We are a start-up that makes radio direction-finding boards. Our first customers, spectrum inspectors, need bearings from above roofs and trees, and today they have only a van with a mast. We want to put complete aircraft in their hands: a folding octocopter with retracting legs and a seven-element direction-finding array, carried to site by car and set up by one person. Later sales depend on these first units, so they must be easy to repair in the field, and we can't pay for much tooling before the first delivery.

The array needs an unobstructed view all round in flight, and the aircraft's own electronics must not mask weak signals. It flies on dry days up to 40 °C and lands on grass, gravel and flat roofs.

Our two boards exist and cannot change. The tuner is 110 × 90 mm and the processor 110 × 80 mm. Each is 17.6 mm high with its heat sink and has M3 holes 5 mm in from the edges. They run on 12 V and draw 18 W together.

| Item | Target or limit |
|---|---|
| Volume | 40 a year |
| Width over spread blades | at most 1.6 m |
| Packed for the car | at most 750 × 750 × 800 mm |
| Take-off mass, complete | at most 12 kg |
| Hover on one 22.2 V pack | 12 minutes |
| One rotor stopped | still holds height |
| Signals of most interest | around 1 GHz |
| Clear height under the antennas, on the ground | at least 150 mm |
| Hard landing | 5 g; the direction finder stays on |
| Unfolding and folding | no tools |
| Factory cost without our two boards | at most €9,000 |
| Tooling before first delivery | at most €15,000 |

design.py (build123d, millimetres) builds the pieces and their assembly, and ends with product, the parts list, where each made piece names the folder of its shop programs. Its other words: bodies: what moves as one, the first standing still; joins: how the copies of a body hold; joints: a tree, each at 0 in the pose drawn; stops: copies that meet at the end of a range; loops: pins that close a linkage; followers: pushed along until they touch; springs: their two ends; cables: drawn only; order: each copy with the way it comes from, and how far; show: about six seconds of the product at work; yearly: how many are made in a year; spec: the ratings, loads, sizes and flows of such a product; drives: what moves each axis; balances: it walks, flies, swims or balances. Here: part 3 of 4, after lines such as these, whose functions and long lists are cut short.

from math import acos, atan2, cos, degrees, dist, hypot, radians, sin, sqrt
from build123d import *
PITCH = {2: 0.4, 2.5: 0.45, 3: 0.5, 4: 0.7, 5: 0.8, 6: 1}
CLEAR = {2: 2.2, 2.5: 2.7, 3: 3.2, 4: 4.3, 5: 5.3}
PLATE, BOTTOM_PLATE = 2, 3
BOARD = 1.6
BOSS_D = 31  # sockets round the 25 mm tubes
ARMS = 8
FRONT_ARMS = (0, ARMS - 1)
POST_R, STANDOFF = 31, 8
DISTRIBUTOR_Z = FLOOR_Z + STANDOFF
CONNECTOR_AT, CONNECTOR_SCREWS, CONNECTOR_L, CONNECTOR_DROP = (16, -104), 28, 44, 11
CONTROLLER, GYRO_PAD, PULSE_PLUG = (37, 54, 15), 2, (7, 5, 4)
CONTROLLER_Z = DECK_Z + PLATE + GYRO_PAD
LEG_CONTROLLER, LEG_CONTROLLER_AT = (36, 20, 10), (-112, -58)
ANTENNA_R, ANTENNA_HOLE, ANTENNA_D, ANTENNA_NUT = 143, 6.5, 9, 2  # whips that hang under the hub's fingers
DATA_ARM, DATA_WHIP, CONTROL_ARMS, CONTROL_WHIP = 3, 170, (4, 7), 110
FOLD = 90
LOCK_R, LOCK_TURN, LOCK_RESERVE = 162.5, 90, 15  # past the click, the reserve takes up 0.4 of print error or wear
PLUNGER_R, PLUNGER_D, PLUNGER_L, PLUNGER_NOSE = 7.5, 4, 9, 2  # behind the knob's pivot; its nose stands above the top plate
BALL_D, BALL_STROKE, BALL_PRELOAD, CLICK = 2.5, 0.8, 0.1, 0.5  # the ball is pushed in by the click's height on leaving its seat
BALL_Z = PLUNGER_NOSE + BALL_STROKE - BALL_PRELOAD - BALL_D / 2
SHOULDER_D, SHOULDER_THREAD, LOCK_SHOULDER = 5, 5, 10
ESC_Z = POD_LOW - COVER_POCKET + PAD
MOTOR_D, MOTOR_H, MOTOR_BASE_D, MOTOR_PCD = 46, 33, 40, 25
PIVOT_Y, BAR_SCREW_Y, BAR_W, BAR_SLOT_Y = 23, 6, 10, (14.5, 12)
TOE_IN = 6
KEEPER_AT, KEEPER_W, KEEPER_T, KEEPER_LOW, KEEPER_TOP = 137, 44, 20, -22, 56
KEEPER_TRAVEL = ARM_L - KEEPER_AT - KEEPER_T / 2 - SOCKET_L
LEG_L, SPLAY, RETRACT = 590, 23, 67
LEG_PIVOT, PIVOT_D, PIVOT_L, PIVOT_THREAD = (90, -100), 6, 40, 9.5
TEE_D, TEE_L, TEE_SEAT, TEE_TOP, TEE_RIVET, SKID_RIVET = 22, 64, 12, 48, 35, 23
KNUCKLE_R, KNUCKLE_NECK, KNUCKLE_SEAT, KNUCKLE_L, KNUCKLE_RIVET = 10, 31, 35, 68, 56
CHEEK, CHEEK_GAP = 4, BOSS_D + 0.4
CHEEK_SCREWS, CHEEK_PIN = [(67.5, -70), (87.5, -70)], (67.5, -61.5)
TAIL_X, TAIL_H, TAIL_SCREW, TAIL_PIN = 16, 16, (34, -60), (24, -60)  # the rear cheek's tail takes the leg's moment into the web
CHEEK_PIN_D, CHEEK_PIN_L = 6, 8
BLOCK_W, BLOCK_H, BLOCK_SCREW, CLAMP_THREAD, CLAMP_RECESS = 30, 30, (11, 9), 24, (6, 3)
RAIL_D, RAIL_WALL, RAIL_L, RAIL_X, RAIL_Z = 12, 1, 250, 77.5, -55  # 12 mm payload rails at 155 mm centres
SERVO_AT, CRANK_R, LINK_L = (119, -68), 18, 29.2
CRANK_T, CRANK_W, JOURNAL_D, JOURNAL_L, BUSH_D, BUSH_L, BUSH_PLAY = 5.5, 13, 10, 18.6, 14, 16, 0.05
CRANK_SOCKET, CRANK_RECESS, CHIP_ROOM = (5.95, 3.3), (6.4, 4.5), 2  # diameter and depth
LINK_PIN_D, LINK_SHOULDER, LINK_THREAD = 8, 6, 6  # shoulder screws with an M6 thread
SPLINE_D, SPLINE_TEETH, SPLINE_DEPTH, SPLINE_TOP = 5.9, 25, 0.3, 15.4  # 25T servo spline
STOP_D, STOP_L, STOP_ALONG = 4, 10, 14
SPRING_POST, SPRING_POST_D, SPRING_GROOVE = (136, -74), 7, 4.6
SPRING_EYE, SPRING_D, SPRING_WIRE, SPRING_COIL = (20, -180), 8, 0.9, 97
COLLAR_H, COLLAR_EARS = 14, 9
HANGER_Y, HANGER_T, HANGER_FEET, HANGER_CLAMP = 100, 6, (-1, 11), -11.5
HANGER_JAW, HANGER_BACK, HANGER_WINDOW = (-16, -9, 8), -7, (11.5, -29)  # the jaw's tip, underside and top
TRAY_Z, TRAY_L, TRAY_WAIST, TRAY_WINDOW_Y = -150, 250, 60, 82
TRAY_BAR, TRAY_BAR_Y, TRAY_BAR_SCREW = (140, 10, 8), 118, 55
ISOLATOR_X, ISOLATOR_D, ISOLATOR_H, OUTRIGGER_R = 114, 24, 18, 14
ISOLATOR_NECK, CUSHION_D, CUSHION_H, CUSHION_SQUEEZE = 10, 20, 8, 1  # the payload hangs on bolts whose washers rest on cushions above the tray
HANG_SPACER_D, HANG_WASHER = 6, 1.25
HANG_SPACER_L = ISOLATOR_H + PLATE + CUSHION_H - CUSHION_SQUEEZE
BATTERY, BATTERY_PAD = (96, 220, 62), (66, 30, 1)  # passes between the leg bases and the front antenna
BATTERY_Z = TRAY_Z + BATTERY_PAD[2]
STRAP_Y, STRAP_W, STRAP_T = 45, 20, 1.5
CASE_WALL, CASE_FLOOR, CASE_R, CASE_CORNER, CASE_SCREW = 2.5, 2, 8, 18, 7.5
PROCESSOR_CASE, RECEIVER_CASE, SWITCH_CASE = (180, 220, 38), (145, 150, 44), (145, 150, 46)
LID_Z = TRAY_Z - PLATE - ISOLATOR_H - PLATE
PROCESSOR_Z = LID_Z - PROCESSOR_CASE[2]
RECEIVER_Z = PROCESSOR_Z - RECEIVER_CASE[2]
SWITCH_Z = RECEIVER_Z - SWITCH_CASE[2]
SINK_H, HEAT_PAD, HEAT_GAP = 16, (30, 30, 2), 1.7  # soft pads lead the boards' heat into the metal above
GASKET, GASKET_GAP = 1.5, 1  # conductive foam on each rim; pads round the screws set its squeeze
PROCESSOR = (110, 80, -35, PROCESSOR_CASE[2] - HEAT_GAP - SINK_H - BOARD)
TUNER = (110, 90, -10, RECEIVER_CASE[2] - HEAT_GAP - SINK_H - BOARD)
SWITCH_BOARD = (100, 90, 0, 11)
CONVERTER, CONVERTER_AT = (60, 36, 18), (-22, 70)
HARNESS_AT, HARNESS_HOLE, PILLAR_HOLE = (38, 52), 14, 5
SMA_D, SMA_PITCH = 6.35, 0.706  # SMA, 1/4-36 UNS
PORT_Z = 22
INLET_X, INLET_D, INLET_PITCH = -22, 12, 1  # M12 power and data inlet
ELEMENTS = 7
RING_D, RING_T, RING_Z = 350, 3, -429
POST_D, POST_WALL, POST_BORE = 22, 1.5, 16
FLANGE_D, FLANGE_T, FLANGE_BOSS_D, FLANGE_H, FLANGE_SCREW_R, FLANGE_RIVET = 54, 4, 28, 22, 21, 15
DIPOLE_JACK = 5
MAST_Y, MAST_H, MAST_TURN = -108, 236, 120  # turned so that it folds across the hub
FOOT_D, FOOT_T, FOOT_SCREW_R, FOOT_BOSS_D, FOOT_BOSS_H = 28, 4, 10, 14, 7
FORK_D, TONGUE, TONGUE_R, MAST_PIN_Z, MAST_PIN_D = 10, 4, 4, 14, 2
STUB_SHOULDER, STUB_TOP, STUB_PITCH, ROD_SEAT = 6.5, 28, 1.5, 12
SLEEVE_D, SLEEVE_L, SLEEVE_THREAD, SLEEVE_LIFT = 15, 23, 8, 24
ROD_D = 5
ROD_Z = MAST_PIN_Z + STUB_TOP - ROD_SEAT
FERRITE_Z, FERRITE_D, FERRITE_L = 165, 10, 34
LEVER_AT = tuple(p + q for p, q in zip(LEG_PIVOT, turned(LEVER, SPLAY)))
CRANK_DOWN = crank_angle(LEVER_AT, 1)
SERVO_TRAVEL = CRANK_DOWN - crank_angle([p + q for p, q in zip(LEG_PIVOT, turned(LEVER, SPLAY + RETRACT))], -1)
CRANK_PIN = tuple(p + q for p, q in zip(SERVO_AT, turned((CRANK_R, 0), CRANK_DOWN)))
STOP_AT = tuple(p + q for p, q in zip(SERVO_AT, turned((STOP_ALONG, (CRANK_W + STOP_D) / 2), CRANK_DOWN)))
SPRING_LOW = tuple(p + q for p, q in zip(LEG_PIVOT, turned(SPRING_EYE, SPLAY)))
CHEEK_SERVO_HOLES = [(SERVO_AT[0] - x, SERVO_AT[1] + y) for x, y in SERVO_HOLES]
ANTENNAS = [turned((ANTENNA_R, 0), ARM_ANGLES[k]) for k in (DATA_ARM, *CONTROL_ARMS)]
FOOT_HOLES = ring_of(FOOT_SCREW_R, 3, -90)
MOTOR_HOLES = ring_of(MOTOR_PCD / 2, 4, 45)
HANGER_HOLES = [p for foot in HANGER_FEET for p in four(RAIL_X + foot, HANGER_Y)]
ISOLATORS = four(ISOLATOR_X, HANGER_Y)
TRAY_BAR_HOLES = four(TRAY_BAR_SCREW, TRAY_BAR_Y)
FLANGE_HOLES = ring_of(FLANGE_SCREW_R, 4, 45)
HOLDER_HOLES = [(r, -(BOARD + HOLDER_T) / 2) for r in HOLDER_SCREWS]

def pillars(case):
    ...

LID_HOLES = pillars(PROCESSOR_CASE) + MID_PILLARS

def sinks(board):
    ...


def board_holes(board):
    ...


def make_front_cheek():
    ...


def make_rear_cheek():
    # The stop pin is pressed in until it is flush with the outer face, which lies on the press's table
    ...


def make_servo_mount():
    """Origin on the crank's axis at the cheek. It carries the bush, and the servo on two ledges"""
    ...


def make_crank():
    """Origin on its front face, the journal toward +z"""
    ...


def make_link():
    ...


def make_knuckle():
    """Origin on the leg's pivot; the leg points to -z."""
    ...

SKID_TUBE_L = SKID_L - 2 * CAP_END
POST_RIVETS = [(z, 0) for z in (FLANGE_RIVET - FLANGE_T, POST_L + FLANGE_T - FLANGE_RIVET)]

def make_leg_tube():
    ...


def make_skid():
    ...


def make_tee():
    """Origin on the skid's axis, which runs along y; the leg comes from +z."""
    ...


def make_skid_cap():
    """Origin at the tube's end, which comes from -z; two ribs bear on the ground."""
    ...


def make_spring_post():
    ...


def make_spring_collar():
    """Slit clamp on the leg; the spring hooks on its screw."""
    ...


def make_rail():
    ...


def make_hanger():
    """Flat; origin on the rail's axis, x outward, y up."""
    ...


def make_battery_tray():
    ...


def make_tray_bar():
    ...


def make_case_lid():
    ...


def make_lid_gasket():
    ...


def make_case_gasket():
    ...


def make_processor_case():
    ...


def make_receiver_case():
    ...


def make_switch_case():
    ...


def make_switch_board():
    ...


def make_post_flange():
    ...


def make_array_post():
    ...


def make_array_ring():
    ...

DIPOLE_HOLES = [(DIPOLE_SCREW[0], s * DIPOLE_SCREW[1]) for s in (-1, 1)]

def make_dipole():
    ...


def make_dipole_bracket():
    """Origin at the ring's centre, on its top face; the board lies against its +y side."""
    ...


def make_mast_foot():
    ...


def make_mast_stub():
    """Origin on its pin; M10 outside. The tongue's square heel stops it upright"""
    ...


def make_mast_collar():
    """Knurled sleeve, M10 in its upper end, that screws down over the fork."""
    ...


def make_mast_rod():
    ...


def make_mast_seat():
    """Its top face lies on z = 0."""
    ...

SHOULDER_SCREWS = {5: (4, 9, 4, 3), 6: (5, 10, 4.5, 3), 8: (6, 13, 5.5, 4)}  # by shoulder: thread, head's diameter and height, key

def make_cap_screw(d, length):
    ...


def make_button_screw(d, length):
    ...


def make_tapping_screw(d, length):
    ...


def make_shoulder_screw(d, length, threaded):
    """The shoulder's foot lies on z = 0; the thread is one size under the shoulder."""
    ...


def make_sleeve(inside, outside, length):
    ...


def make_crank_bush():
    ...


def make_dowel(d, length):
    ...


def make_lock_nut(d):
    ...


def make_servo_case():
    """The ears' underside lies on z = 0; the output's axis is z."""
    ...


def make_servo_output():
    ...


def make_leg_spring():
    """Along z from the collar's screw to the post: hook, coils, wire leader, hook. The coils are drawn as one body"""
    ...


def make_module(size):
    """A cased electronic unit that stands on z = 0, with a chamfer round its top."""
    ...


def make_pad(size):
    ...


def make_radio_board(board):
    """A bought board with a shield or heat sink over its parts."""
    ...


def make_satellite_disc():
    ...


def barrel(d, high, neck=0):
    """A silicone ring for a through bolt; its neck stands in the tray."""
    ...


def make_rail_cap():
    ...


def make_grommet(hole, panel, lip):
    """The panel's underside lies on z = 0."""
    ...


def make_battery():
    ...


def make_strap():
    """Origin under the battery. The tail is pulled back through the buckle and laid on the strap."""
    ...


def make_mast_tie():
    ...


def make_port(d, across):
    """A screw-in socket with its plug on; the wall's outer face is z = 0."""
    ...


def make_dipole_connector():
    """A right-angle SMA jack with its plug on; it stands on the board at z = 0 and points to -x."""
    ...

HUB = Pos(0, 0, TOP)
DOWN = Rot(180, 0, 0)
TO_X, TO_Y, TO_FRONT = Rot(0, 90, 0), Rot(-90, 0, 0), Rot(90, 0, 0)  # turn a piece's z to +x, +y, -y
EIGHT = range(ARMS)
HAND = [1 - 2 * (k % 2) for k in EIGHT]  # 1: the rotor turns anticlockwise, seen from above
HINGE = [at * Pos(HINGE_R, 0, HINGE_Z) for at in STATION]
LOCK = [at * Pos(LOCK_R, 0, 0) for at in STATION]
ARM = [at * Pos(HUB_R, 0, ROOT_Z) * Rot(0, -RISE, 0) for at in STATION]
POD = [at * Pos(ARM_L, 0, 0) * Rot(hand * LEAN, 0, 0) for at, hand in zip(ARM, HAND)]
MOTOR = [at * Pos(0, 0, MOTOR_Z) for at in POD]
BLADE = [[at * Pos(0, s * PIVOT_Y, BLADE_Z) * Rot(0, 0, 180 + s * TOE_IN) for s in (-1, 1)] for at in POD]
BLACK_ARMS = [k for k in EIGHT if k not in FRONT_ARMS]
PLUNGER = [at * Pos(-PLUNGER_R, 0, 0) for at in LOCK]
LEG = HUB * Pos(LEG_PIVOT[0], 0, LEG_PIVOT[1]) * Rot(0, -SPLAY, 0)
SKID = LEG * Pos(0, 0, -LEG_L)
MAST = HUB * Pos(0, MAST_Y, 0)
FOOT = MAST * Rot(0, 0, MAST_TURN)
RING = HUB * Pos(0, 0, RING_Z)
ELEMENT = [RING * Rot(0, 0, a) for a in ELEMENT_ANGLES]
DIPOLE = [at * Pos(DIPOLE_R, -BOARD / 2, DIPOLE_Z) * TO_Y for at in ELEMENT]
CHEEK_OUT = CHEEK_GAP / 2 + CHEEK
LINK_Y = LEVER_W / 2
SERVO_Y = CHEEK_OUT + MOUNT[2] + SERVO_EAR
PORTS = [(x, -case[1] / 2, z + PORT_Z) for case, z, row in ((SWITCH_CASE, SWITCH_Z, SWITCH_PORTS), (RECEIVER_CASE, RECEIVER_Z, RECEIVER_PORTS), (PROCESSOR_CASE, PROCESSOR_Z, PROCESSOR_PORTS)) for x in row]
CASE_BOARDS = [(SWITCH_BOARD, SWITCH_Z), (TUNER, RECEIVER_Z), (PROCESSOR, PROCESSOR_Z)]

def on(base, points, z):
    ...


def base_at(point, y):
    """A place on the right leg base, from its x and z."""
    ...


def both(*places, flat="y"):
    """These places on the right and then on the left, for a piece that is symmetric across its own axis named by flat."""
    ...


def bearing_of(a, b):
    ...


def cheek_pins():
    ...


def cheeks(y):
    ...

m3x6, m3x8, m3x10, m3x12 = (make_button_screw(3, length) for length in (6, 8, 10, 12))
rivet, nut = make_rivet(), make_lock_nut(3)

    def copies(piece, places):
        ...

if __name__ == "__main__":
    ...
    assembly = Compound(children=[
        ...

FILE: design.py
        *copies(make_cap_screw(3, 20), both(base_at((RAIL_X + BLOCK_W / 2 - CLAMP_RECESS[1], RAIL_Z - RAIL_D), 0) * TO_X)),  # Block clamp screw
        *copies(make_front_cheek(), cheeks(CHEEK / 2 - CHEEK_OUT)),  # Front cheek
        *copies(make_rear_cheek(), cheeks(CHEEK_OUT - CHEEK / 2)),  # Rear cheek
        *copies(make_dowel(CHEEK_PIN_D, CHEEK_PIN_L), cheek_pins()),  # Cheek pin
        *copies(make_button_screw(4, 10), both(*[base_at(p, CHEEK_OUT) * TO_Y for p in (*CHEEK_SCREWS, TAIL_SCREW)], *[base_at(p, -CHEEK_OUT) * TO_FRONT for p in CHEEK_SCREWS])),  # Cheek screw
        *copies(m3x10, both(base_at(SPRING_POST, CHEEK_OUT) * TO_Y, base_at(SPRING_POST, -CHEEK_OUT) * TO_FRONT)),  # Spring post screw
        *copies(make_spring_post(), both(base_at(SPRING_POST, 0) * TO_Y)),  # Spring post
        *copies(make_shoulder_screw(PIVOT_D, PIVOT_L, PIVOT_THREAD), both(base_at(LEG_PIVOT, PIVOT_L - CHEEK_OUT) * TO_FRONT)),  # Leg bolt
        *copies(make_lock_nut(5), both(base_at(LEG_PIVOT, PIVOT_L - CHEEK_OUT) * TO_Y)),  # Leg nut
        *copies(make_dowel(STOP_D, STOP_L), both(base_at(STOP_AT, CHEEK_OUT - STOP_L) * TO_Y)),  # Stop pin
        *copies(make_crank_bush(), both(base_at(SERVO_AT, CHEEK_GAP / 2) * TO_Y)),  # Crank bush
        *copies(make_servo_mount(), both(base_at(SERVO_AT, CHEEK_OUT) * TO_Y * Rot(0, 0, 180))),  # Servo mount
        *copies(make_cap_screw(4, 30), both(*[base_at(p, SERVO_Y) * TO_Y for p in CHEEK_SERVO_HOLES])),  # Servo screw
        *copies(make_servo_case(), both(base_at(SERVO_AT, SERVO_Y) * TO_FRONT * Rot(0, 0, 180))),  # Servo case
        *copies(make_servo_output(), both(base_at(SERVO_AT, SERVO_Y) * TO_FRONT * Rot(0, 0, CRANK_DOWN))),  # Servo output
        *copies(make_crank(), both(base_at(SERVO_AT, LINK_Y + LINK_SHOULDER) * TO_Y * Rot(0, 0, -CRANK_DOWN))),  # Crank
        *copies(make_cap_screw(3, 20), both(base_at(SERVO_AT, LINK_Y + LINK_SHOULDER + CRANK_RECESS[1]) * TO_FRONT)),  # Crank screw
        *copies(make_link(), both(base_at(CRANK_PIN, LINK_Y + 0.1) * TO_Y * Rot(0, 0, -bearing_of(CRANK_PIN, LEVER_AT)))),  # Link
        *copies(make_shoulder_screw(LINK_PIN_D, LINK_SHOULDER, CRANK_T), both(base_at(CRANK_PIN, LINK_Y + LINK_SHOULDER) * TO_FRONT, base_at(LEVER_AT, LINK_Y) * TO_Y)),  # Link screw
        base_at(LEG_CONTROLLER_AT, -CHEEK_OUT) * TO_FRONT * make_module(LEG_CONTROLLER),  # Leg controller-1
        *copies(make_knuckle(), both(LEG)),  # Knuckle
        *copies(make_leg_tube(), both(SKID * Pos(0, 0, TEE_SEAT))),  # Leg tube
        *copies(make_tee(), both(SKID)),  # Tee
        *copies(make_skid(), both(SKID * Pos(0, -SKID_TUBE_L / 2, 0) * TO_Y)),  # Skid
        *copies(rivet, both(*[at * way * Pos(0, 0, BOSS_D / 2) for at in (LEG * Pos(0, 0, -KNUCKLE_RIVET), SKID * Pos(0, 0, TEE_RIVET)) for way in (TO_Y, TO_FRONT)],
                            *[SKID * Pos(TEE_D / 2, s * SKID_RIVET, 0) * TO_X for s in (-1, 1)])),  # Leg rivet
        *copies(make_skid_cap(), both(*[SKID * way * Pos(0, 0, SKID_TUBE_L / 2) for way in (TO_Y, TO_FRONT)])),  # Skid cap
        *copies(make_spring_collar(), both(LEG * Pos(0, 0, SPRING_EYE[1]))),  # Spring collar
        *copies(make_cap_screw(3, 14), both(base_at(SPRING_LOW, -COLLAR_EARS / 2) * TO_FRONT)),  # Collar screw
        *copies(nut, both(base_at(SPRING_LOW, COLLAR_EARS / 2) * TO_Y)),  # Collar nut
        *copies(make_leg_spring(), both(base_at(SPRING_LOW, 0) * Rot(0, 90 - bearing_of(SPRING_LOW, SPRING_POST), 0))),  # Leg spring

        *copies(make_rail(), both(base_at((RAIL_X, RAIL_Z), -RAIL_L / 2) * TO_Y)),  # Rail
        *copies(make_rail_cap(), both(*[base_at((RAIL_X, RAIL_Z), 0) * way * Pos(0, 0, RAIL_L / 2) for way in (TO_Y, TO_FRONT)])),  # Rail cap
        *copies(make_hanger(), both(*[base_at((RAIL_X, RAIL_Z), s * HANGER_Y) * TO_FRONT for s in (1, -1)], flat="z")),  # Hanger
        *copies(make_cap_screw(3, 16), both(*[base_at((RAIL_X + HANGER_CLAMP, RAIL_Z + HANGER_JAW[1]), s * HANGER_Y) * DOWN for s in (1, -1)])),  # Hanger screw
        HUB * Pos(0, 0, TRAY_Z - PLATE) * make_battery_tray(),  # Battery tray-1
        *copies(make_tray_bar(), on(HUB, [(0, -TRAY_BAR_Y), (0, TRAY_BAR_Y)], TRAY_Z)),  # Tray bar
        *copies(m3x8, [at * DOWN for at in on(HUB, TRAY_BAR_HOLES + HANGER_HOLES, TRAY_Z - PLATE)]),  # Tray screw
        *copies(make_pad(BATTERY_PAD), on(HUB, [(0, -STRAP_Y), (0, STRAP_Y)], TRAY_Z)),  # Battery pad
        HUB * Pos(0, 0, BATTERY_Z) * make_battery(),  # Battery-1
        *copies(make_strap(), on(HUB, [(0, -STRAP_Y), (0, STRAP_Y)], BATTERY_Z)),  # Battery strap
        *copies(barrel(ISOLATOR_D, ISOLATOR_H, PLATE), on(HUB, ISOLATORS, LID_Z + PLATE)),  # Isolator
        *copies(barrel(CUSHION_D, CUSHION_H), on(HUB, ISOLATORS, TRAY_Z)),  # Isolator cushion
        *copies(make_sleeve(CLEAR[4], HANG_SPACER_D, HANG_SPACER_L), on(HUB, ISOLATORS, LID_Z + PLATE)),  # Isolator spacer
        *copies(make_sleeve(CLEAR[4], CUSHION_D, HANG_WASHER), on(HUB, ISOLATORS, LID_Z + PLATE + HANG_SPACER_L)),  # Isolator washer
        *copies(make_button_screw(4, 40), on(HUB, ISOLATORS, LID_Z + PLATE + HANG_SPACER_L + HANG_WASHER)),  # Isolator screw
        *copies(make_lock_nut(4), [at * DOWN for at in on(HUB, ISOLATORS, LID_Z)]),  # Isolator nut

        HUB * Pos(0, 0, LID_Z) * make_case_lid(),  # Case lid-1
        *copies(m3x8, on(HUB, LID_HOLES, LID_Z + PLATE)),  # Lid screw
        HUB * Pos(0, 0, LID_Z - GASKET_GAP) * make_lid_gasket(),  # Lid gasket-1
        *copies(make_case_gasket(), [HUB * Pos(0, 0, z - GASKET_GAP) for z in (RECEIVER_Z, PROCESSOR_Z)]),  # Case gasket
        HUB * Pos(0, 0, PROCESSOR_Z) * make_processor_case(),  # Processor case-1
        HUB * Pos(0, 0, RECEIVER_Z) * make_receiver_case(),  # Receiver case-1
        HUB * Pos(0, 0, SWITCH_Z) * make_switch_case(),  # Switch case-1
        *copies(make_cap_screw(4, 55), on(HUB, pillars(RECEIVER_CASE), PROCESSOR_Z + CASE_FLOOR)),  # Case screw
        HUB * Pos(0, 0, SWITCH_Z + SWITCH_BOARD[3]) * make_switch_board(),  # Switch board-1
        HUB * Pos(0, 0, RECEIVER_Z + TUNER[3]) * make_radio_board(TUNER),  # Tuner-1
        HUB * Pos(0, 0, PROCESSOR_Z + PROCESSOR[3]) * make_radio_board(PROCESSOR),  # Processor-1
        *copies(make_pad(HEAT_PAD), on(HUB, sinks(TUNER), PROCESSOR_Z - HEAT_GAP) + on(HUB, sinks(PROCESSOR), LID_Z - HEAT_GAP)),  # Heat pad
        *copies(m3x6, [at for board, z in CASE_BOARDS for at in on(HUB, board_holes(board), z + board[3] + BOARD)]),  # Board screw
        *copies(make_grommet(HARNESS_HOLE, CASE_FLOOR, 2), [HUB * Pos(*HARNESS_AT, z) for z in (RECEIVER_Z, PROCESSOR_Z)]),  # Harness grommet
        HUB * Pos(*CONVERTER_AT, PROCESSOR_Z + CASE_FLOOR) * make_module(CONVERTER),  # Converter-1
        *copies(make_port(SMA_D, 8), [HUB * Pos(*p) * TO_FRONT for p in PORTS]),  # Radio port
        HUB * Pos(INLET_X, PROCESSOR_CASE[1] / 2, PROCESSOR_Z + PORT_Z) * TO_Y * make_port(INLET_D, 15),  # Power inlet-1

        *copies(make_post_flange(), [RING, HUB * Pos(0, 0, SWITCH_Z) * DOWN]),  # Post flange
        RING * Pos(0, 0, FLANGE_T) * make_array_post(),  # Array post-1
        *copies(rivet, [RING * Pos(FLANGE_BOSS_D / 2, 0, FLANGE_T + z) * TO_X for z, _ in POST_RIVETS]),  # Post rivet
        *copies(m3x12, on(RING, FLANGE_HOLES, FLANGE_T) + [at * DOWN for at in on(HUB, FLANGE_HOLES, SWITCH_Z - FLANGE_T)]),  # Flange screw
        *copies(nut, [at * DOWN for at in on(RING, FLANGE_HOLES, -RING_T)]),  # Flange nut
        RING * Pos(0, 0, -RING_T) * make_array_ring(),  # Array ring-1
        RING * Pos(0, 0, -RING_T) * make_grommet(POST_BORE, RING_T + FLANGE_T, 1.2),  # Post grommet-1
        *copies(make_dipole_bracket(), ELEMENT),  # Dipole bracket
        *copies(make_tapping_screw(2.9, 9.5), [p * DOWN for at in ELEMENT for p in on(at, HOLDER_HOLES, -RING_T)]),  # Ring screw
        *copies(make_dipole(), DIPOLE),  # Dipole
        *copies(make_tapping_screw(2.2, 6.5), [p for at in DIPOLE for p in on(at, DIPOLE_HOLES, BOARD)]),  # Dipole screw
        *copies(make_dipole_connector(), [at * Pos(DIPOLE_JACK, 0, BOARD) for at in DIPOLE]),  # Dipole connector

        FOOT * make_mast_foot(),  # Mast foot-1
        *copies(m3x6, [at * DOWN for at in on(MAST, FOOT_HOLES, -PLATE)]),  # Foot screw
        FOOT * Pos(-4, 0, MAST_PIN_Z) * TO_X * make_dowel(MAST_PIN_D, 8),  # Mast pin-1
        FOOT * Pos(0, 0, MAST_PIN_Z) * make_mast_stub(),  # Mast stub-1
        MAST * Pos(0, 0, FOOT_BOSS_H) * make_mast_collar(),  # Mast collar-1
        MAST * Pos(0, 0, ROD_Z) * make_mast_rod(),  # Mast rod-1
        MAST * Pos(0, 0, MAST_H) * make_mast_seat(),  # Mast seat-1
        MAST * Pos(0, 0, MAST_H) * make_satellite_disc(),  # Satellite receiver-1
        MAST * Pos((ROD_D + FERRITE_D) / 2, 0, FERRITE_Z) * make_sleeve(4.5, FERRITE_D, FERRITE_L),  # Ferrite sleeve-1
        MAST * Pos(0, 0, FERRITE_Z + FERRITE_L / 2) * make_mast_tie(),  # Mast tie-1
    ])


# ---------------------------------------------------------------- product
def spot(place, x=0, y=0, z=0):
    return [round(v, 3) for v in (place * Pos(x, y, z)).position]


def way(place, x=0, y=0, z=0):
    return [round(v, 6) for v in ((place * Pos(x, y, z)).position - place.position).normalized()]


def of(name, index, each=1):
    """The copies of a piece that belong to one arm, leg or element."""
    return [f"{name}-{index * each + n + 1}" for n in range(each)]


def coloured(name, k):
    return f"Front {name.lower()}-{FRONT_ARMS.index(k) + 1}" if k in FRONT_ARMS else f"{name}-{BLACK_ARMS.index(k) + 1}"


def handed(name, k, each=1):
    return of(name + (" CCW" if HAND[k] > 0 else " CW"), k // 2, each)


def put(names, direction=None, travel=40):
    names = [names] if isinstance(names, str) else names
    return {"put": names, "from": list(direction), "travel": travel} if direction else {"put": names}


def made(name, material, finish, **more):
    return {name: {"folder": name.lower().removeprefix("front ").replace(" ", "_") if more.pop("shared", False) else name.lower().replace(" ", "_"), "material": material, "finish": finish, **more}}


def bought(name, what, finish=None, material=None, grams=None, **more):
    return {name: {"bought": what, **{k: v for k, v in (("finish", finish), ("material", material), ("grams", grams)) if v}, **more}}


def thread(male, d, start, end, pitch=None):
    return {"male": male, "d": d, "pitch": pitch or PITCH[d], "from": list(start), "to": list(end)}


def shoulder_screw(name, d, length, threaded, grams):
    size = SHOULDER_SCREWS[d][0]
    return bought(name, f"shoulder screw {d} x {length}, M{size} x {threaded}, 12.9", DARK, "alloy steel 12.9", grams, threads=[thread(True, size, (0, 0, 0), (0, 0, -threaded))])

UP, BELOW, AFT, FORE = (0, 0, 1), (0, 0, -1), (0, 1, 0), (0, -1, 0)
LAMINATE, ALLOY = "phenolic laminate", "aluminium 6061-T6"
CARBON, BLACK, RED, ANODISED, DARK = "#2b2e33 plastic", "black plastic", "#c8202a plastic", "black anodised", "blackened steel"
MOTOR_NAME = "brushless outrunner motor 4114, 400 KV, 22.2 V 500 W, shaft 4"
SERVO_NAME = "retract servo 40 x 20, metal gears 300:1, 6 V 4 A, 3.2 N m"
PLUNGER_NAME = "ball plunger M4 x 9, slot, steel, 8.5 to 14 N"
RIVET = dict(what="blind rivet 3 x 8, dome, aluminium, grip 3.5 to 5", finish="aluminium", material="aluminium AlMg3.5", grams=0.3, set=True)

pieces = {}
for entry in [
    *[made(n, LAMINATE, CARBON) for n in ("Bottom plate", "Top plate", "Hub cover", "Avionics deck", "Motor plate", "Battery tray", "Array ring", "Arm tube CCW", "Arm tube CW", "Rail", "Mast rod")],
    *[made(n, "FR4", CARBON) for n in ("Leg tube", "Skid")],  # glass-fibre epoxy tube, most fibres lengthwise
    made("Crank", "hardened steel", DARK),
    *[made(n, ALLOY, ANODISED) for n in ("Arm bracket", "Cover cleat", "Controller cover", "Lower bar", "Upper bar", "Leg beam", "Front cheek", "Rear cheek", "Servo mount", "Spring post", "Link", "Knuckle", "Hanger",
                                         "Post flange", "Array post", "Mast foot", "Mast seat")],
    *[made(n, ALLOY, "black paint") for n in ("Case lid", "Processor case", "Receiver case", "Switch case")],
    *[made(n, "foam", "#38383a foam") for n in ("Lid gasket", "Case gasket")],
    made("Mast stub", ALLOY, ANODISED, threads=[thread(True, FORK_D, (0, 0, STUB_SHOULDER), (0, 0, STUB_TOP), STUB_PITCH)]),
    made("Mast collar", ALLOY, ANODISED, threads=[thread(False, FORK_D, (0, 0, SLEEVE_L - SLEEVE_THREAD), (0, 0, SLEEVE_L), STUB_PITCH)]),
    made("Front upper bar", ALLOY, "red anodised", shared=True),
    made("Tray bar", ALLOY, "gold anodised"),
    *[made(n, "PA12", BLACK) for n in ("Root socket", "Motor pod", "Tee", "Spring collar", "Dipole bracket")],
    *[made(n, "PA12", RED, shared=True) for n in ("Front root socket", "Front motor pod", "Lock knob")],
    *[made(n, "PA6-GF30", "#4a5058 plastic") for n in ("Blade CCW", "Blade CW")],
    made("Keeper", "foam", "#38383a foam"),
    made("Skid cap", "rubber EPDM", "black rubber"),
    made("Thermal pad", "silicone", "grey rubber"),
    *[made(n, "FR4", "#149650 plastic") for n in ("Distributor", "Speed controller", "Switch board", "Dipole")],

    *[bought(n, "ISO7380 M3x6", DARK) for n in ("Standoff screw", "Motor screw", "Board screw", "Foot screw", "Cleat screw", "Cover screw")],
    *[bought(n, "ISO7380 M3x8", DARK) for n in ("Bracket screw", "Connector screw", "Block screw", "Tray screw", "Lid screw")],
    bought("Bar screw", "ISO7380 M3x10", DARK), bought("Spring post screw", "ISO7380 M3x10"), bought("Flange screw", "ISO7380 M3x12"), bought("Pod screw", "ISO7380 M3x22", DARK),
    bought("Cheek screw", "ISO7380 M4x10"), bought("Isolator screw", "ISO7380 M4x40"),
    bought("Blade screw", "ISO7380 M3x14", material="alloy steel 10.9"),  # tightened to 1.2 N m on its sleeve
    bought("Controller screw", "ISO4762 M2x6"), bought("Crank screw", "ISO4762 M3x20"), bought("Collar screw", "ISO4762 M3x14", DARK), bought("Hanger screw", "ISO4762 M3x16", DARK),
    bought("Block clamp screw", "ISO4762 M3x20", DARK), bought("Servo screw", "ISO4762 M4x30", DARK),
    bought("Hinge screw", "ISO4762 M4x35"), bought("Case screw", "ISO4762 M4x55"),
    bought("Ring screw", "TAPPING 2.9x9.5"), bought("Dipole screw", "TAPPING 2.2x6.5"),
    bought("Collar nut", "ISO10511 M3"), bought("Flange nut", "ISO10511 M3"), bought("Leg nut", "ISO7040 M5"), bought("Isolator nut", "ISO10511 M4"),
    bought("Stop pin", "ISO2338 4x10"), bought("Mast pin", "ISO2338 2x8"), bought("Bracket pin", "ISO2338 3x8"), bought("Cheek pin", "ISO2338 6x8"),
    shoulder_screw("Lock screw", SHOULDER_D, LOCK_SHOULDER, SHOULDER_THREAD, 3.8), shoulder_screw("Link screw", LINK_PIN_D, LINK_SHOULDER, CRANK_T, 8.9),
    shoulder_screw("Leg bolt", PIVOT_D, PIVOT_L, PIVOT_THREAD, 12.5),
    bought("Arm rivet", **RIVET), bought("Leg rivet", **RIVET), bought("Post rivet", **RIVET),
    *[bought(n, "light wave spring washer 5.3 x 10 x 0.15, free height 1.1, 25 N/mm", "steel", "stainless spring steel", 0.06, flexible=True) for n in ("Lock washer", "Blade spring")],
    bought("Lock plunger", PLUNGER_NAME, DARK, "mild steel", 0.67, threads=[thread(True, PLUNGER_D, (0, 0, -PLUNGER_L), (0, 0, 0))]),
    bought("Plunger ball", PLUNGER_NAME, "steel", "hardened steel", 0.06),
    bought("Hinge washer", "rubber washer 4.3 x 10 x 1.5, NBR 80 Shore A", "black rubber", "rubber NBR", 0.12),
    bought("Blade washer", "nylon shim washer 5.3 x 10 x 0.5", "white plastic", "PA6", 0.03),
    bought("Blade sleeve", "steel spacer sleeve 3.2 x 5 x 7, hardened and ground", "steel", "hardened steel", 0.64),
    bought("Motor damper", "anti-vibration grommet 9 x 6.8, bore 4.5, for hole 6.5, panel 2, silicone 40 Shore A", "black rubber", "silicone", 0.3),
    bought("Pod spacer", "aluminium spacer sleeve 3.2 x 4.5 x 16", "aluminium", "aluminium", 0.34),
    bought("Pod washer", "large washer 3.2 x 9 x 0.8, ISO 7093", DARK, "steel", 0.35),
    bought("Motor plug", "keyed three-pole connector pair, 3.5 mm bullets at 7 mm, board mount, 40 A", BLACK, "PA6", 4),
    bought("Lower standoff", "brass pillar M3 x 8, tapped through", "brass", "brass", 1.4, threads=[thread(False, 3, (0, 0, 0), (0, 0, STANDOFF))]),
    bought("Upper standoff", "brass pillar M3 x 8 with stud 6", "brass", "brass", 1.8,
           threads=[thread(False, 3, (0, 0, STANDOFF), (0, 0, STANDOFF - 6)), thread(True, 3, (0, 0, 0), (0, 0, -6))]),
    bought("Crank bush", "flanged bush 10 x 14 x 17.5, flange 18 x 1.5, solid bronze CuSn8", "bronze", "phosphor bronze", 13),
    bought("Motor base", MOTOR_NAME, ANODISED, "aluminium 7075", 16, threads=[thread(False, 3, (*p, 0), (*p, 4.5)) for p in MOTOR_HOLES]),
    bought("Motor stator", MOTOR_NAME, "grey steel", "silicon steel", 52),
    bought("Motor windings", MOTOR_NAME, "copper", "copper", 30),
    bought("Motor bearing", MOTOR_NAME, "steel", "bearing steel", 1.7),
    bought("Motor bell", MOTOR_NAME, ANODISED, "aluminium and steel", 56.6, threads=[thread(False, 3, (0, s * BAR_SCREW_Y, MOTOR_H), (0, s * BAR_SCREW_Y, MOTOR_H - 5.5)) for s in (-1, 1)]),
    bought("Servo case", SERVO_NAME, "aluminium", "aluminium", 63.8),
    bought("Servo output", SERVO_NAME, "steel", "steel", 1.2, threads=[thread(False, 3, (0, 0, SPLINE_TOP), (0, 0, SPLINE_TOP - 5.5))]),
    bought("Leg spring", "extension spring, wire 0.9, outer diameter 8, 42 coils, with steel wire leader, free length 130, rate 0.38 N/mm", "steel", "stainless steel", 6),
    bought("Flight controller", "multirotor flight controller with gyroscopes, accelerometers and barometer, 5 V 3 W", "dark grey paint", "aluminium", 90),
    bought("Gyro pad", "double-sided foam tape 32 x 40 x 2", "black foam", "foam", 0.5),
    bought("Power unit", "power management unit, 22.2 V in, 5 V 3 A out", "dark grey paint", "aluminium", 30),
    bought("Control receiver", "2.4 GHz remote control receiver with two antenna leads, 5 V 0.5 W", BLACK, "ABS", 15),
    bought("Data radio", "900 MHz data link radio with an antenna lead, 5 V 2 W", "dark grey paint", "aluminium", 45),
    bought("Antenna socket", "SMA bulkhead jack 1/4-36 on a coaxial lead, 50 ohm", "gold", "brass", 3, threads=[thread(True, SMA_D, (0, 0, 0), (0, 0, -BOTTOM_PLATE - ANTENNA_NUT - 5.5), SMA_PITCH)]),
    bought("Antenna nut", "thin nut 1/4-36 for an SMA jack", "gold", "brass", 0.4, threads=[thread(False, SMA_D, (0, 0, 0), (0, 0, -ANTENNA_NUT), SMA_PITCH)]),
    *[bought(n, f"{band} sleeve dipole whip, {length} long, SMA", BLACK, "TPE", grams, threads=[thread(False, SMA_D, (0, 0, 0), (0, 0, -5), SMA_PITCH)])
      for n, band, length, grams in (("Data antenna", "900 MHz", DATA_WHIP, 16), ("Control antenna", "2.4 GHz", CONTROL_WHIP, 9))],
    bought("Bus hub", "CAN bus hub board with five connectors, 5 V 0.1 W", "white plastic", "ABS", 10),
    bought("Leg controller", "retract controller, 22.2 V in, two servo outputs 6 V 4 A", BLACK, "ABS", 14),
    bought("Satellite receiver", "GNSS receiver with compass, 5 V 0.5 W", "white plastic", "ABS", 35),
    bought("Ferrite sleeve", "ferrite sleeve 10 x 4.5 x 34", BLACK, "ferrite", 10),
    bought("Mast tie", "nylon tie band 2.5 x 100", BLACK, "PA6", 0.3, flexible=True),
    # Every connector is drawn mated, as one piece; only its fixed half is screwed, taped or soldered on
    bought("Main connector", "anti-spark battery connector pair, 10 mm, 250 A, panel mount with brass inserts", RED, "PA6", 75, threads=[thread(False, 3, (s * CONNECTOR_SCREWS / 2, 0, 0), (s * CONNECTOR_SCREWS / 2, 0, -5.5)) for s in (-1, 1)]),
    bought("Arm plug", "XT60PW connector pair, board mount with retaining tabs, 30 A", "yellow plastic", "PA6", 7),
    bought("Arm fuse", "surface-mount fuse 40 A, 60 V DC, 10 x 3.1 x 3.1", "white plastic", "ceramic and brass", 0.4),
    bought("Payload connector", "XT60 connector pair, 30 A", "yellow plastic", "PA6", 7),
    bought("Battery", "lithium polymer battery pack 6S, 22.2 V 22 Ah 25C, with protection board and thermistor", "#26262a plastic", "lithium polymer", 2800),
    bought("Battery strap", "hook and loop strap with buckle 20 x 500, rubberised", "black fabric", "fabric", 12, flexible=True),
    bought("Battery pad", "self-adhesive non-slip rubber pad 66 x 30 x 1", "black rubber", "rubber", 2.4),
    bought("Arm grommet", "multi-hole cable grommet for bore 22, 4 thick, grips four leads", "black rubber", "rubber", 1.6),
    bought("Harness grommet", "rubber grommet for hole 14, panel 2", "black rubber", "rubber", 0.8),
    bought("Beam grommet", "rubber grommet for hole 14, panel 4", "black rubber", "rubber", 0.9),
    bought("Lead grommet", "rubber grommet for hole 32, panel 3", "black rubber", "rubber", 2),
    bought("Post grommet", "rubber grommet for hole 16, panel 7", "black rubber", "rubber", 1.2),
    bought("Rail cap", "rubber end cap for 12 mm tube", "black rubber", "rubber", 1.5),
    bought("Isolator", "two-piece silicone vibration mount, lower ring 24 x 18 with neck 10, bore 6", "black rubber", "silicone", 8),
    bought("Isolator cushion", "two-piece silicone vibration mount, upper ring 20 x 8, bore 6", "black rubber", "silicone", 2.4),
    bought("Isolator spacer", "aluminium spacer sleeve 4.3 x 6 x 27", "aluminium", "aluminium", 1),
    bought("Isolator washer", "snubbing washer 4.3 x 20 x 1.25", DARK, "steel", 2.9),
    bought("Heat pad", "soft thermal gap pad 30 x 30 x 2, 3 W/mK, self-adhesive", "grey rubber", "silicone", 5),
    bought("Tuner", "two-channel coherent tuner board, 20 MHz to 3 GHz, 12 V 8 W", "aluminium", "FR4 and aluminium", 260),
    bought("Processor", "FPGA and computer board, 12 V 10 W", "#1c5a38 plastic", "FR4 and aluminium", 180),
    bought("Converter", "filtered DC converter, 18 to 36 V in, 12 V 3 A out, fused", "aluminium", "aluminium", 70),
    bought("Radio port", "SMA screw-in jack 1/4-36 with plug, 50 ohm", "gold", "brass", 5, threads=[thread(True, SMA_D, (0, 0, 0), (0, 0, -CASE_WALL - 2), SMA_PITCH)]),
    bought("Power inlet", "M12 screw-in socket with plug, 8 poles, 2 A", "nickel", "brass", 20, threads=[thread(True, INLET_D, (0, 0, 0), (0, 0, -CASE_WALL - 2), INLET_PITCH)]),
    bought("Dipole connector", "SMA right-angle board jack with plug, 50 ohm", "gold", "brass", 6),
]:
    pieces.update(entry)

bodies, joins, joints, stops, loops, drives, springs, followers, cables = {"frame": ["Bottom plate-1"]}, [], [], [], [], [], [], [], []
arm_steps, leg_steps, keeper_steps = [], [], []
free_blades, spread_blades, spin_rotors = {}, {}, {}
SPREAD = 90 + TOE_IN
BLADE_SWING = (215, 211)  # until the leading edge meets the upper bar or the trailing edge the lower one

for k in EIGHT:
    n, up, out = k + 1, way(POD[k], z=1), way(ARM[k], x=1)
    under, inward = way(POD[k], z=-1), way(ARM[k], x=-1)
    socket_k, pod_k, bar_k, (tube_k,) = coloured("Root socket", k), coloured("Motor pod", k), coloured("Upper bar", k), handed("Arm tube", k)
    blades, washers, rivets, grommets = handed("Blade", k, 2), of("Blade spring", k, 2), of("Arm rivet", k, 4), of("Arm grommet", k, 2)
    stator = [f"Motor base-{n}", f"Motor stator-{n}", f"Motor windings-{n}", *of("Motor bearing", k, 2)]
    bodies[f"arm {n}"] = [socket_k, tube_k, pod_k, *grommets, *rivets, *stator, *of("Controller screw", k, 2), *of("Hinge washer", k, 2),
                          *[c for p in ("Pod screw", "Pod washer", "Pod spacer", "Motor damper", "Motor screw") for c in of(p, k, 4)],
                          *[f"{p}-{n}" for p in ("Controller cover", "Thermal pad", "Speed controller", "Motor plug", "Motor plate")]]
    bodies[f"rotor {n}"] = [f"Motor bell-{n}", f"Lower bar-{n}", bar_k, *washers, *[c for p in ("Bar screw", "Blade screw", "Blade sleeve", "Blade washer") for c in of(p, k, 2)]]
    bodies[f"lock {n}"], bodies[f"ball {n}"], bodies[f"keeper {n}"] = [f"Lock knob-{n}"], [f"Plunger ball-{n}"], [f"Keeper-{n}"]
    joins += [[tube_k, socket_k, "glue"], [tube_k, pod_k, "glue"], *[[g, tube_k, "press"] for g in grommets], [f"Arm plug-{n}", "Distributor-1", "solder"], [f"Arm fuse-{n}", "Distributor-1", "solder"],
              [f"Motor plug-{n}", f"Speed controller-{n}", "solder"], *[[g, f"Motor plate-{n}", "snap"] for g in of("Motor damper", k, 4)],
              *[[pin, f"Arm bracket-{n}", "press"] for pin in of("Bracket pin", k, 2)], *[[w, socket_k, "glue"] for w in of("Hinge washer", k, 2)]]
    followers.append({"joint": f"ball {n}", "between": [f"Plunger ball-{n}", f"Lock knob-{n}"], "toward": -1})
    freed = {f"keeper {n}": 100}
    spread = {f"blade {n}{ab}": SPREAD for ab in "ab"}
    joints += [
        {"name": f"lock {n}", "type": "hinge", "on": "frame", "moves": f"lock {n}", "at": spot(LOCK[k]), "axis": list(UP), "range": [0, LOCK_TURN], "holds_by": [f"Plunger ball-{n}", f"Lock knob-{n}"]},
        {"name": f"ball {n}", "type": "slide", "on": "frame", "moves": f"ball {n}", "at": spot(PLUNGER[k], z=BALL_Z), "axis": list(BELOW), "range": [-BALL_PRELOAD, BALL_STROKE - BALL_PRELOAD]},
        {"name": f"fold {n}", "type": "hinge", "on": "frame", "moves": f"arm {n}", "at": spot(HINGE[k]), "axis": way(HINGE[k], y=1), "range": [0, FOLD],
         "after": {f"lock {n}": LOCK_TURN}, "holds_by": [f"Lock knob-{n}", socket_k]},
        {"name": f"keeper {n}", "type": "slide", "on": f"arm {n}", "moves": f"keeper {n}", "at": spot(POD[k], -KEEPER_AT), "axis": inward, "range": [0, KEEPER_TRAVEL], "holds_by": [f"Keeper-{n}", tube_k]},
        {"name": f"rotor {n}", "type": "hinge", "on": f"arm {n}", "moves": f"rotor {n}", "at": spot(MOTOR[k], z=12), "axis": way(POD[k], z=HAND[k]), "after": freed | spread},
    ]
    for side, ab, blade, place, washer in zip((1, -1), "ab", blades, BLADE[k], washers):
        bodies[f"blade {n}{ab}"] = [blade]
        joints.append({"name": f"blade {n}{ab}", "type": "hinge", "on": f"rotor {n}", "moves": f"blade {n}{ab}", "at": spot(place), "axis": way(place, z=side),
                       "range": [0, BLADE_SWING[side * HAND[k] < 0]], "after": freed, "holds_by": [washer, blade]})
    stops += [{"joint": f"fold {n}", "at": 0, "between": [socket_k, f"Arm bracket-{n}"]}, {"joint": f"fold {n}", "at": FOLD, "between": [socket_k, "Bottom plate-1"]},
              {"joint": f"keeper {n}", "at": KEEPER_TRAVEL, "between": [f"Keeper-{n}", socket_k]},
              {"joint": f"lock {n}", "at": 0, "between": [f"Lock knob-{n}", socket_k]}, {"joint": f"lock {n}", "at": LOCK_TURN, "between": [f"Lock knob-{n}", f"Lock plunger-{n}"]}]
    drives.append({"joint": f"rotor {n}", "by": [f"Motor stator-{n}", f"Motor bell-{n}"], "rated": 0.35, "peak": 0.5, "speed": 53000})
    free_blades |= freed
    spread_blades |= spread
    spin_rotors[f"rotor {n}"] = 1440
    arm_steps += [
        {"group": f"board {n}", "steps": [put(f"Speed controller-{n}"), put(f"Motor plug-{n}", up)]},
        {"group": f"controller {n}", "steps": [put(f"Controller cover-{n}"), put(f"Thermal pad-{n}", up), put(f"@board {n}", up), put(of("Controller screw", k, 2), up)]},
        {"group": f"motor {n}", "steps": [put(f"Motor plate-{n}"), put(of("Motor damper", k, 4), up, 10), put([*stator, f"Motor bell-{n}"], up), put(of("Motor screw", k, 4), under)]},
        {"group": f"arm {n}", "steps": [
            put(tube_k), put(grommets[0], inward, 20), put(grommets[1], out, 20), put(socket_k, inward, 50), put(pod_k, out, 50),
            *[put(r, way(at, y=s), 20) for r, (at, s) in zip(rivets, [(at, s) for at in (ARM[k], POD[k]) for s in (1, -1)])],
            put(of("Hinge washer", k, 2)[0], way(HINGE[k], y=1), 10), put(of("Hinge washer", k, 2)[1], way(HINGE[k], y=-1), 10),
            # The supply and pulse leads are soldered on through the open pod; the motor is then held above it and plugged in
            put(f"@controller {n}", under), put(f"@motor {n}", up), put(of("Pod spacer", k, 4), up, 60), put(of("Pod washer", k, 4), up, 60), put(of("Pod screw", k, 4), up, 60),
            put(f"Lower bar-{n}", up), put(of("Bar screw", k, 2), up), put(of("Blade sleeve", k, 2), up), put(of("Blade washer", k, 2), up), put(blades[0], up), put(blades[1], up), put(washers, up),
            put(bar_k, up), put(of("Blade screw", k, 2), up)]},
        put(f"@arm {n}", way(HINGE[k], x=1), 60), put(f"Hinge screw-{n}", way(HINGE[k], y=-1), 40),
    ]
    if HAND[k] < 0:  # the blades overlap like shingles: the lower one goes in first
        steps = arm_steps[-3]["steps"]
        steps[-5], steps[-4] = steps[-4], steps[-5]
    keeper_steps.append({"put": [f"Keeper-{n}"], "path": [[70 * v for v in inward], [60 * v for v in up]]})

for i, (side, s) in enumerate((("right", 1), ("left", -1))):
    n = i + 1

    def at(point, y=0):
        return spot(HUB, s * point[0], y, point[1])

    rivets, cheek_screws, link_screws = of("Leg rivet", i, 6), of("Cheek screw", i, 5), of("Link screw", i, 2)
    post_screws, pins = of("Spring post screw", i, 2), of("Cheek pin", i, 3)
    down_leg = [s * sin(radians(SPLAY)), 0, -cos(radians(SPLAY))]
    up_leg, outward = [-v for v in down_leg], [s * cos(radians(SPLAY)), 0, sin(radians(SPLAY))]
    bodies[f"{side} leg"] = [*[f"{p}-{n}" for p in ("Knuckle", "Leg tube", "Tee", "Skid", "Spring collar", "Collar screw", "Collar nut")], *rivets, *of("Skid cap", i, 2), link_screws[1]]
    bodies[f"{side} crank"] = [f"Servo output-{n}", f"Crank-{n}", f"Crank screw-{n}", link_screws[0]]
    bodies[f"{side} link"] = [f"Link-{n}"]
    joins += [[f"Leg tube-{n}", f"Knuckle-{n}", "glue"], [f"Leg tube-{n}", f"Tee-{n}", "glue"], [f"Skid-{n}", f"Tee-{n}", "glue"], [f"Spring collar-{n}", f"Leg tube-{n}", "clamp"],
              [f"Stop pin-{n}", f"Rear cheek-{n}", "press"], [f"Crank bush-{n}", f"Servo mount-{n}", "press"], ["Leg beam-1", f"Rail-{n}", "clamp"], *[[pin, "Leg beam-1", "press"] for pin in pins],
              *[[c, f"Skid-{n}", "press"] for c in of("Skid cap", i, 2)], *[[c, f"Rail-{n}", "press"] for c in of("Rail cap", i, 2)], *[[h, f"Rail-{n}", "clamp"] for h in of("Hanger", i, 2)]]
    joints += [
        {"name": f"{side} servo", "type": "hinge", "on": "frame", "moves": f"{side} crank", "at": at(SERVO_AT, (CHEEK_GAP + BUSH_L) / 2), "axis": [0, s, 0], "range": [0, round(SERVO_TRAVEL, 1)], "lifted": True},
        {"name": f"{side} link", "type": "hinge", "on": f"{side} crank", "moves": f"{side} link", "at": at(CRANK_PIN, LINK_Y + LINK_SHOULDER / 2), "axis": [0, s, 0]},
        {"name": f"{side} leg", "type": "hinge", "on": "frame", "moves": f"{side} leg", "at": at(LEG_PIVOT), "axis": [0, -s, 0]},
    ]
    loops.append({"between": [f"{side} link", f"{side} leg"], "at": at(LEVER_AT, LINK_Y + LINK_SHOULDER / 2), "axis": [0, 1, 0]})
    stops.append({"joint": f"{side} servo", "at": 0, "between": [f"Crank-{n}", f"Stop pin-{n}"]})
    drives.append({"joint": f"{side} servo", "by": [f"Servo case-{n}", f"Servo output-{n}"], "rated": 1.1, "peak": 3.2, "speed": 460})
    springs.append({"copy": f"Leg spring-{n}", "from": ["frame", at(SPRING_POST)], "to": [f"{side} leg", at(SPRING_LOW)]})
    leg_steps += [
        put(pins[:2], AFT, 20), put(pins[2], FORE, 20), put(f"Rail-{n}", AFT, 160), put(f"Block clamp screw-{n}", (s, 0, 0)),
        {"group": f"{side} mount", "steps": [put(f"Servo mount-{n}"), put(f"Crank bush-{n}", AFT)]},
        {"group": f"{side} drive", "steps": [
            put(f"Rear cheek-{n}"), put(f"Stop pin-{n}", FORE), put(f"Spring post-{n}", FORE), put(post_screws[0], AFT), put(f"@{side} mount", AFT), put(f"Crank-{n}", FORE),
            # The servo centres itself on the crank's spline before its screws are tightened
            put([f"Servo case-{n}", f"Servo output-{n}"], AFT), put(f"Crank screw-{n}", FORE), put(of("Servo screw", i, 4), AFT, 50), put(f"Link-{n}", FORE), put(link_screws[0], FORE)]},
        put(f"@{side} drive", AFT, 160), put(cheek_screws[:3], AFT), put(f"Front cheek-{n}", FORE, 120), put([*cheek_screws[3:], post_screws[1]], FORE),
        {"group": f"{side} leg", "steps": [
            put(f"Leg tube-{n}"), put(f"Spring collar-{n}", up_leg, 200), put(f"Knuckle-{n}", up_leg), put(f"Tee-{n}", down_leg, 50), put(f"Skid-{n}", AFT, 280),
            put(rivets[0:4:2], AFT, 20), put(rivets[1:4:2], FORE, 20), put(rivets[4:], outward, 20), put(of("Skid cap", i, 2)[0], AFT), put(of("Skid cap", i, 2)[1], FORE),
            put(f"Collar screw-{n}", FORE), put(f"Collar nut-{n}", AFT)]},
        put(f"@{side} leg", down_leg, 60), put(f"Leg bolt-{n}", FORE, 60), put(f"Leg nut-{n}", AFT, 20), put(link_screws[1], AFT, 30),
        {"put": [f"Leg spring-{n}"], "in_place": "opened"},  # its two open hooks are drawn as closed eyes
        *[step for j, side_y in enumerate((AFT, FORE)) for step in (put(of("Hanger", i, 2)[j], side_y), put(of("Rail cap", i, 2)[j], side_y, 20))],
        put(of("Hanger screw", i, 2), BELOW),
    ]

bodies["mast"] = ["Mast stub-1", "Mast rod-1", "Mast seat-1", "Satellite receiver-1", "Ferrite sleeve-1", "Mast tie-1"]
bodies["mast collar"] = ["Mast collar-1"]
COLLAR_TURNS = 360 * SLEEVE_LIFT / STUB_PITCH
joints += [
    {"name": "mast", "type": "hinge", "on": "frame", "moves": "mast", "at": spot(MAST, z=MAST_PIN_Z), "axis": way(FOOT, x=1), "range": [0, 90], "after": {"mast collar": COLLAR_TURNS}, "holds_by": ["Mast collar-1", "Mast foot-1"]},
    {"name": "mast collar", "type": "screw", "on": "mast", "moves": "mast collar", "at": spot(MAST, z=FOOT_BOSS_H + SLEEVE_L), "axis": list(UP), "pitch": STUB_PITCH, "range": [0, COLLAR_TURNS], "comes_out": True},
]
stops += [*[{"joint": "mast", "at": at, "between": ["Mast stub-1", "Mast foot-1"]} for at in (0, 90)], {"joint": "mast collar", "at": 0, "between": ["Mast collar-1", "Mast foot-1"]}]
joins += [
    ["Mast pin-1", "Mast foot-1", "press"], ["Mast rod-1", "Mast stub-1", "glue"], ["Mast rod-1", "Mast seat-1", "glue"], ["Mast tie-1", "Mast rod-1", "tie"], ["Mast tie-1", "Ferrite sleeve-1", "tie"],
    ["Satellite receiver-1", "Mast seat-1", "glue"], ["Bus hub-1", "Hub cover-1", "glue"], ["Leg controller-1", "Front cheek-2", "glue"], ["Converter-1", "Processor case-1", "glue"],
    *[[f"{p}-1", "Bottom plate-1", "glue"] for p in ("Power unit", "Control receiver", "Data radio", "Payload connector")],
    *[["Gyro pad-1", c, "glue"] for c in ("Flight controller-1", "Avionics deck-1")], *[[pad, "Battery tray-1", "glue"] for pad in of("Battery pad", 0, 2)],
    *[[pad, unit, "glue"] for j, unit in enumerate(("Tuner-1", "Processor-1")) for pad in of("Heat pad", j, 2)],
    ["Harness grommet-1", "Receiver case-1", "snap"], ["Harness grommet-2", "Processor case-1", "snap"], ["Post grommet-1", "Post flange-1", "snap"],
    ["Beam grommet-1", "Leg beam-1", "snap"], ["Lead grommet-1", "Bottom plate-1", "snap"],
    *[["Array post-1", f, "glue"] for f in of("Post flange", 0, 2)],
    *[[f"Dipole connector-{j + 1}", f"Dipole-{j + 1}", "solder"] for j in range(ELEMENTS)],
    # The straps close with hook and loop
    *[[strap, held, "tie"] for strap in of("Battery strap", 0, 2) for held in ("Battery-1", "Battery tray-1")],
]

order = [
    put("Bottom plate-1"), put("Lead grommet-1", BELOW, 10),
    *[{"group": f"bracket {k + 1}", "steps": [put(f"Arm bracket-{k + 1}"), put(of("Bracket pin", k, 2), BELOW, 10), put([f"Lock plunger-{k + 1}", f"Plunger ball-{k + 1}"], BELOW, 50)]} for k in EIGHT],
    *[put(f"@bracket {k + 1}", UP) for k in EIGHT], put(of("Bracket screw", 0, 2 * ARMS), BELOW),
    put("Leg beam-1", BELOW), put(of("Block screw", 0, 8), UP), put("Beam grommet-1", FORE, 10),
    put(["Main connector-1", "Payload connector-1"], BELOW), put(of("Connector screw", 0, 2), UP),
    put(of("Lower standoff", 0, 4), UP), put(of("Standoff screw", 0, 4), BELOW),
    {"group": "distributor", "steps": [put("Distributor-1"), put(of("Arm fuse", 0, ARMS) + of("Arm plug", 0, ARMS), UP, 10)]}, put("@distributor", UP), put(of("Upper standoff", 0, 4), UP),
    put("Avionics deck-1", UP), put(of("Standoff screw", 1, 4), UP), put("Gyro pad-1", UP), put(["Flight controller-1", "Power unit-1", "Control receiver-1", "Data radio-1"], UP),
    *leg_steps, put("Leg controller-1", FORE), put(of("Antenna socket", 0, len(ANTENNAS)), UP), put(of("Antenna nut", 0, len(ANTENNAS)), BELOW, 20),
    {"group": "top", "steps": [put("Top plate-1"), put("Mast foot-1", UP), put(of("Foot screw", 0, 3), BELOW), put(of("Cover cleat", 0, 4), BELOW), put(of("Cleat screw", 0, 8), UP)]},
    put("@top", UP), put(of("Bracket screw", 1, 2 * ARMS), UP),
    {"group": "tray", "steps": [put("Battery tray-1"), put(of("Tray bar", 0, 2), UP), put(of("Tray screw", 0, 4), BELOW), put(of("Battery pad", 0, 2), UP), put(of("Isolator", 0, 4), BELOW),
                                *[put(of(p, 0, 4), UP, 50) for p in ("Isolator spacer", "Isolator cushion", "Isolator washer", "Isolator screw")]]},
    put("@tray", BELOW, 80), put(of("Tray screw", 0, 12)[4:], BELOW),
    *[{"group": f"element {j + 1}", "steps": [put(f"Dipole-{j + 1}"), put(f"Dipole connector-{j + 1}", way(DIPOLE[j], z=1), 20), put(f"Dipole bracket-{j + 1}", way(DIPOLE[j], z=-1), 20),
                                              put(of("Dipole screw", j, 2), way(DIPOLE[j], z=1), 20)]} for j in range(ELEMENTS)],
    {"group": "direction finder", "steps": [
        put("Array post-1"), put("Post flange-1", BELOW), put("Post flange-2", UP), put(of("Post rivet", 0, 2), (1, 0, 0), 20),
        put("Switch case-1", UP), put(of("Flange screw", 1, 4), BELOW), put("Array ring-1", BELOW), put(of("Flange screw", 0, 4), UP), put(of("Flange nut", 0, 4), BELOW), put("Post grommet-1", BELOW, 20),
        *[put(f"@element {j + 1}", UP) for j in range(ELEMENTS)], put(of("Ring screw", 0, 2 * ELEMENTS), BELOW),
        # Each case gets its ports, its board and its inside leads while it is open
        put(of("Radio port", 0, 4), FORE, 20), put("Switch board-1", UP, 60), put(of("Board screw", 0, 4), UP, 60), put("Case gasket-1", UP),
        {"group": "receiver case", "steps": [put("Receiver case-1"), put("Harness grommet-1", BELOW, 10), put(of("Radio port", 1, 4), FORE, 20)]}, put("@receiver case", UP),
        put("Tuner-1", UP, 60), put(of("Board screw", 1, 4), UP, 60), put(["Case gasket-2", *of("Heat pad", 0, 2)], UP),
        {"group": "processor case", "steps": [put("Processor case-1"), put("Harness grommet-2", BELOW, 10), put(f"Radio port-{len(PORTS)}", FORE, 20), put("Power inlet-1", AFT, 20)]}, put("@processor case", UP),
        put(of("Case screw", 0, 4), UP, 100), put(["Processor-1", "Converter-1"], UP, 60), put(of("Board screw", 2, 4), UP, 60),
        put(["Lid gasket-1", *of("Heat pad", 1, 2)], UP), put("Case lid-1", UP), put(of("Lid screw", 0, len(LID_HOLES)), UP)]},
    put("@direction finder", BELOW, 100), put(of("Isolator nut", 0, 4), BELOW),
    *arm_steps,
    # The arms are plugged into the distributor and the flight controller through the open hub
    {"group": "cover", "steps": [put("Hub cover-1"), put("Bus hub-1", UP)]}, put("@cover", UP), put(of("Cover screw", 0, 4), UP),
    put(["Data antenna-1", *of("Control antenna", 0, 2)], BELOW, 10),
    put(of("Lock knob", 0, ARMS), UP), put(of("Lock washer", 0, ARMS), UP), put(of("Lock screw", 0, ARMS), UP),
    put("Mast stub-1", UP), put("Mast pin-1", way(FOOT, x=1), 20), put("Mast collar-1", UP, 50), put("Mast rod-1", UP), put("Mast seat-1", UP), put("Satellite receiver-1", UP), put("Ferrite sleeve-1", (1, 0, 0), 20),
    {"put": ["Mast tie-1"], "in_place": "tied"},
    *keeper_steps,
    {"put": ["Battery-1"], "path": [[0, 0, TRAY_BAR[2] + 2], [0, -240, 0]]}, {"put": of("Battery strap", 0, 2), "in_place": "threaded"},
]

# Supply rails and what hangs on them
#   22.2 V from the battery through the main connector, which is the isolator, to the distributor: 92 A in hover, 214 A at most, 6 AWG; the connector bears 250 A and the pack 550 A
#     each arm has its own 40 A fuse on the distributor, so that a short stops only one rotor; the pack has its own protection
#     eight 40 A speed controllers, each held to 26 A of supply by its shunt, 16 AWG from a plug through each arm, with a loop in the hub for the fold
#       three phase leads from a plug to each motor, long enough to lift it 40 mm off its pod; a pulse lead and its return from a plug on the flight controller
#     fused 4 A: power unit, leg controller, and the payload connector
#   5 V 3 A from the power unit: flight controller; through it control receiver, data radio, bus hub and satellite receiver
#     coaxial leads join the control receiver to two whips and the data radio to a third
#   6 V 4 A from the leg controller: both leg servos, each with its potentiometer, on a three-core lead
#   12 V 3 A from the converter: processor, tuner and switch board
#     a serial lead through the inlet brings heading and position from the flight controller to the processor, and takes its bearings back to the data radio
#     the processor's own SMA port takes a 10 MHz reference on the bench; a terminator closes it in flight
#   3.3 V 0.15 A from the switch board: the seven dipole amplifiers, through their coaxial leads
def cable(d, colour, *runs):
    """Each run is (body, place, points); a point is x, y, z and the way that the cable goes there."""
    cables.append({"d": d, "finish": f"{colour} rubber", "through": [[body, spot(place, *p[:3]), way(place, *p[3:])] for body, place, points in runs for p in points]})


def hub_cable(d, colour, *points, turn=0):
    cable(d, colour, ("frame", HUB * Rot(0, 0, turn), points))


PAD_Z, ESC_TOP, SIGNAL_Z = DISTRIBUTOR_Z + BOARD, ESC_Z + BOARD, CONTROLLER_Z + CONTROLLER[2] / 2
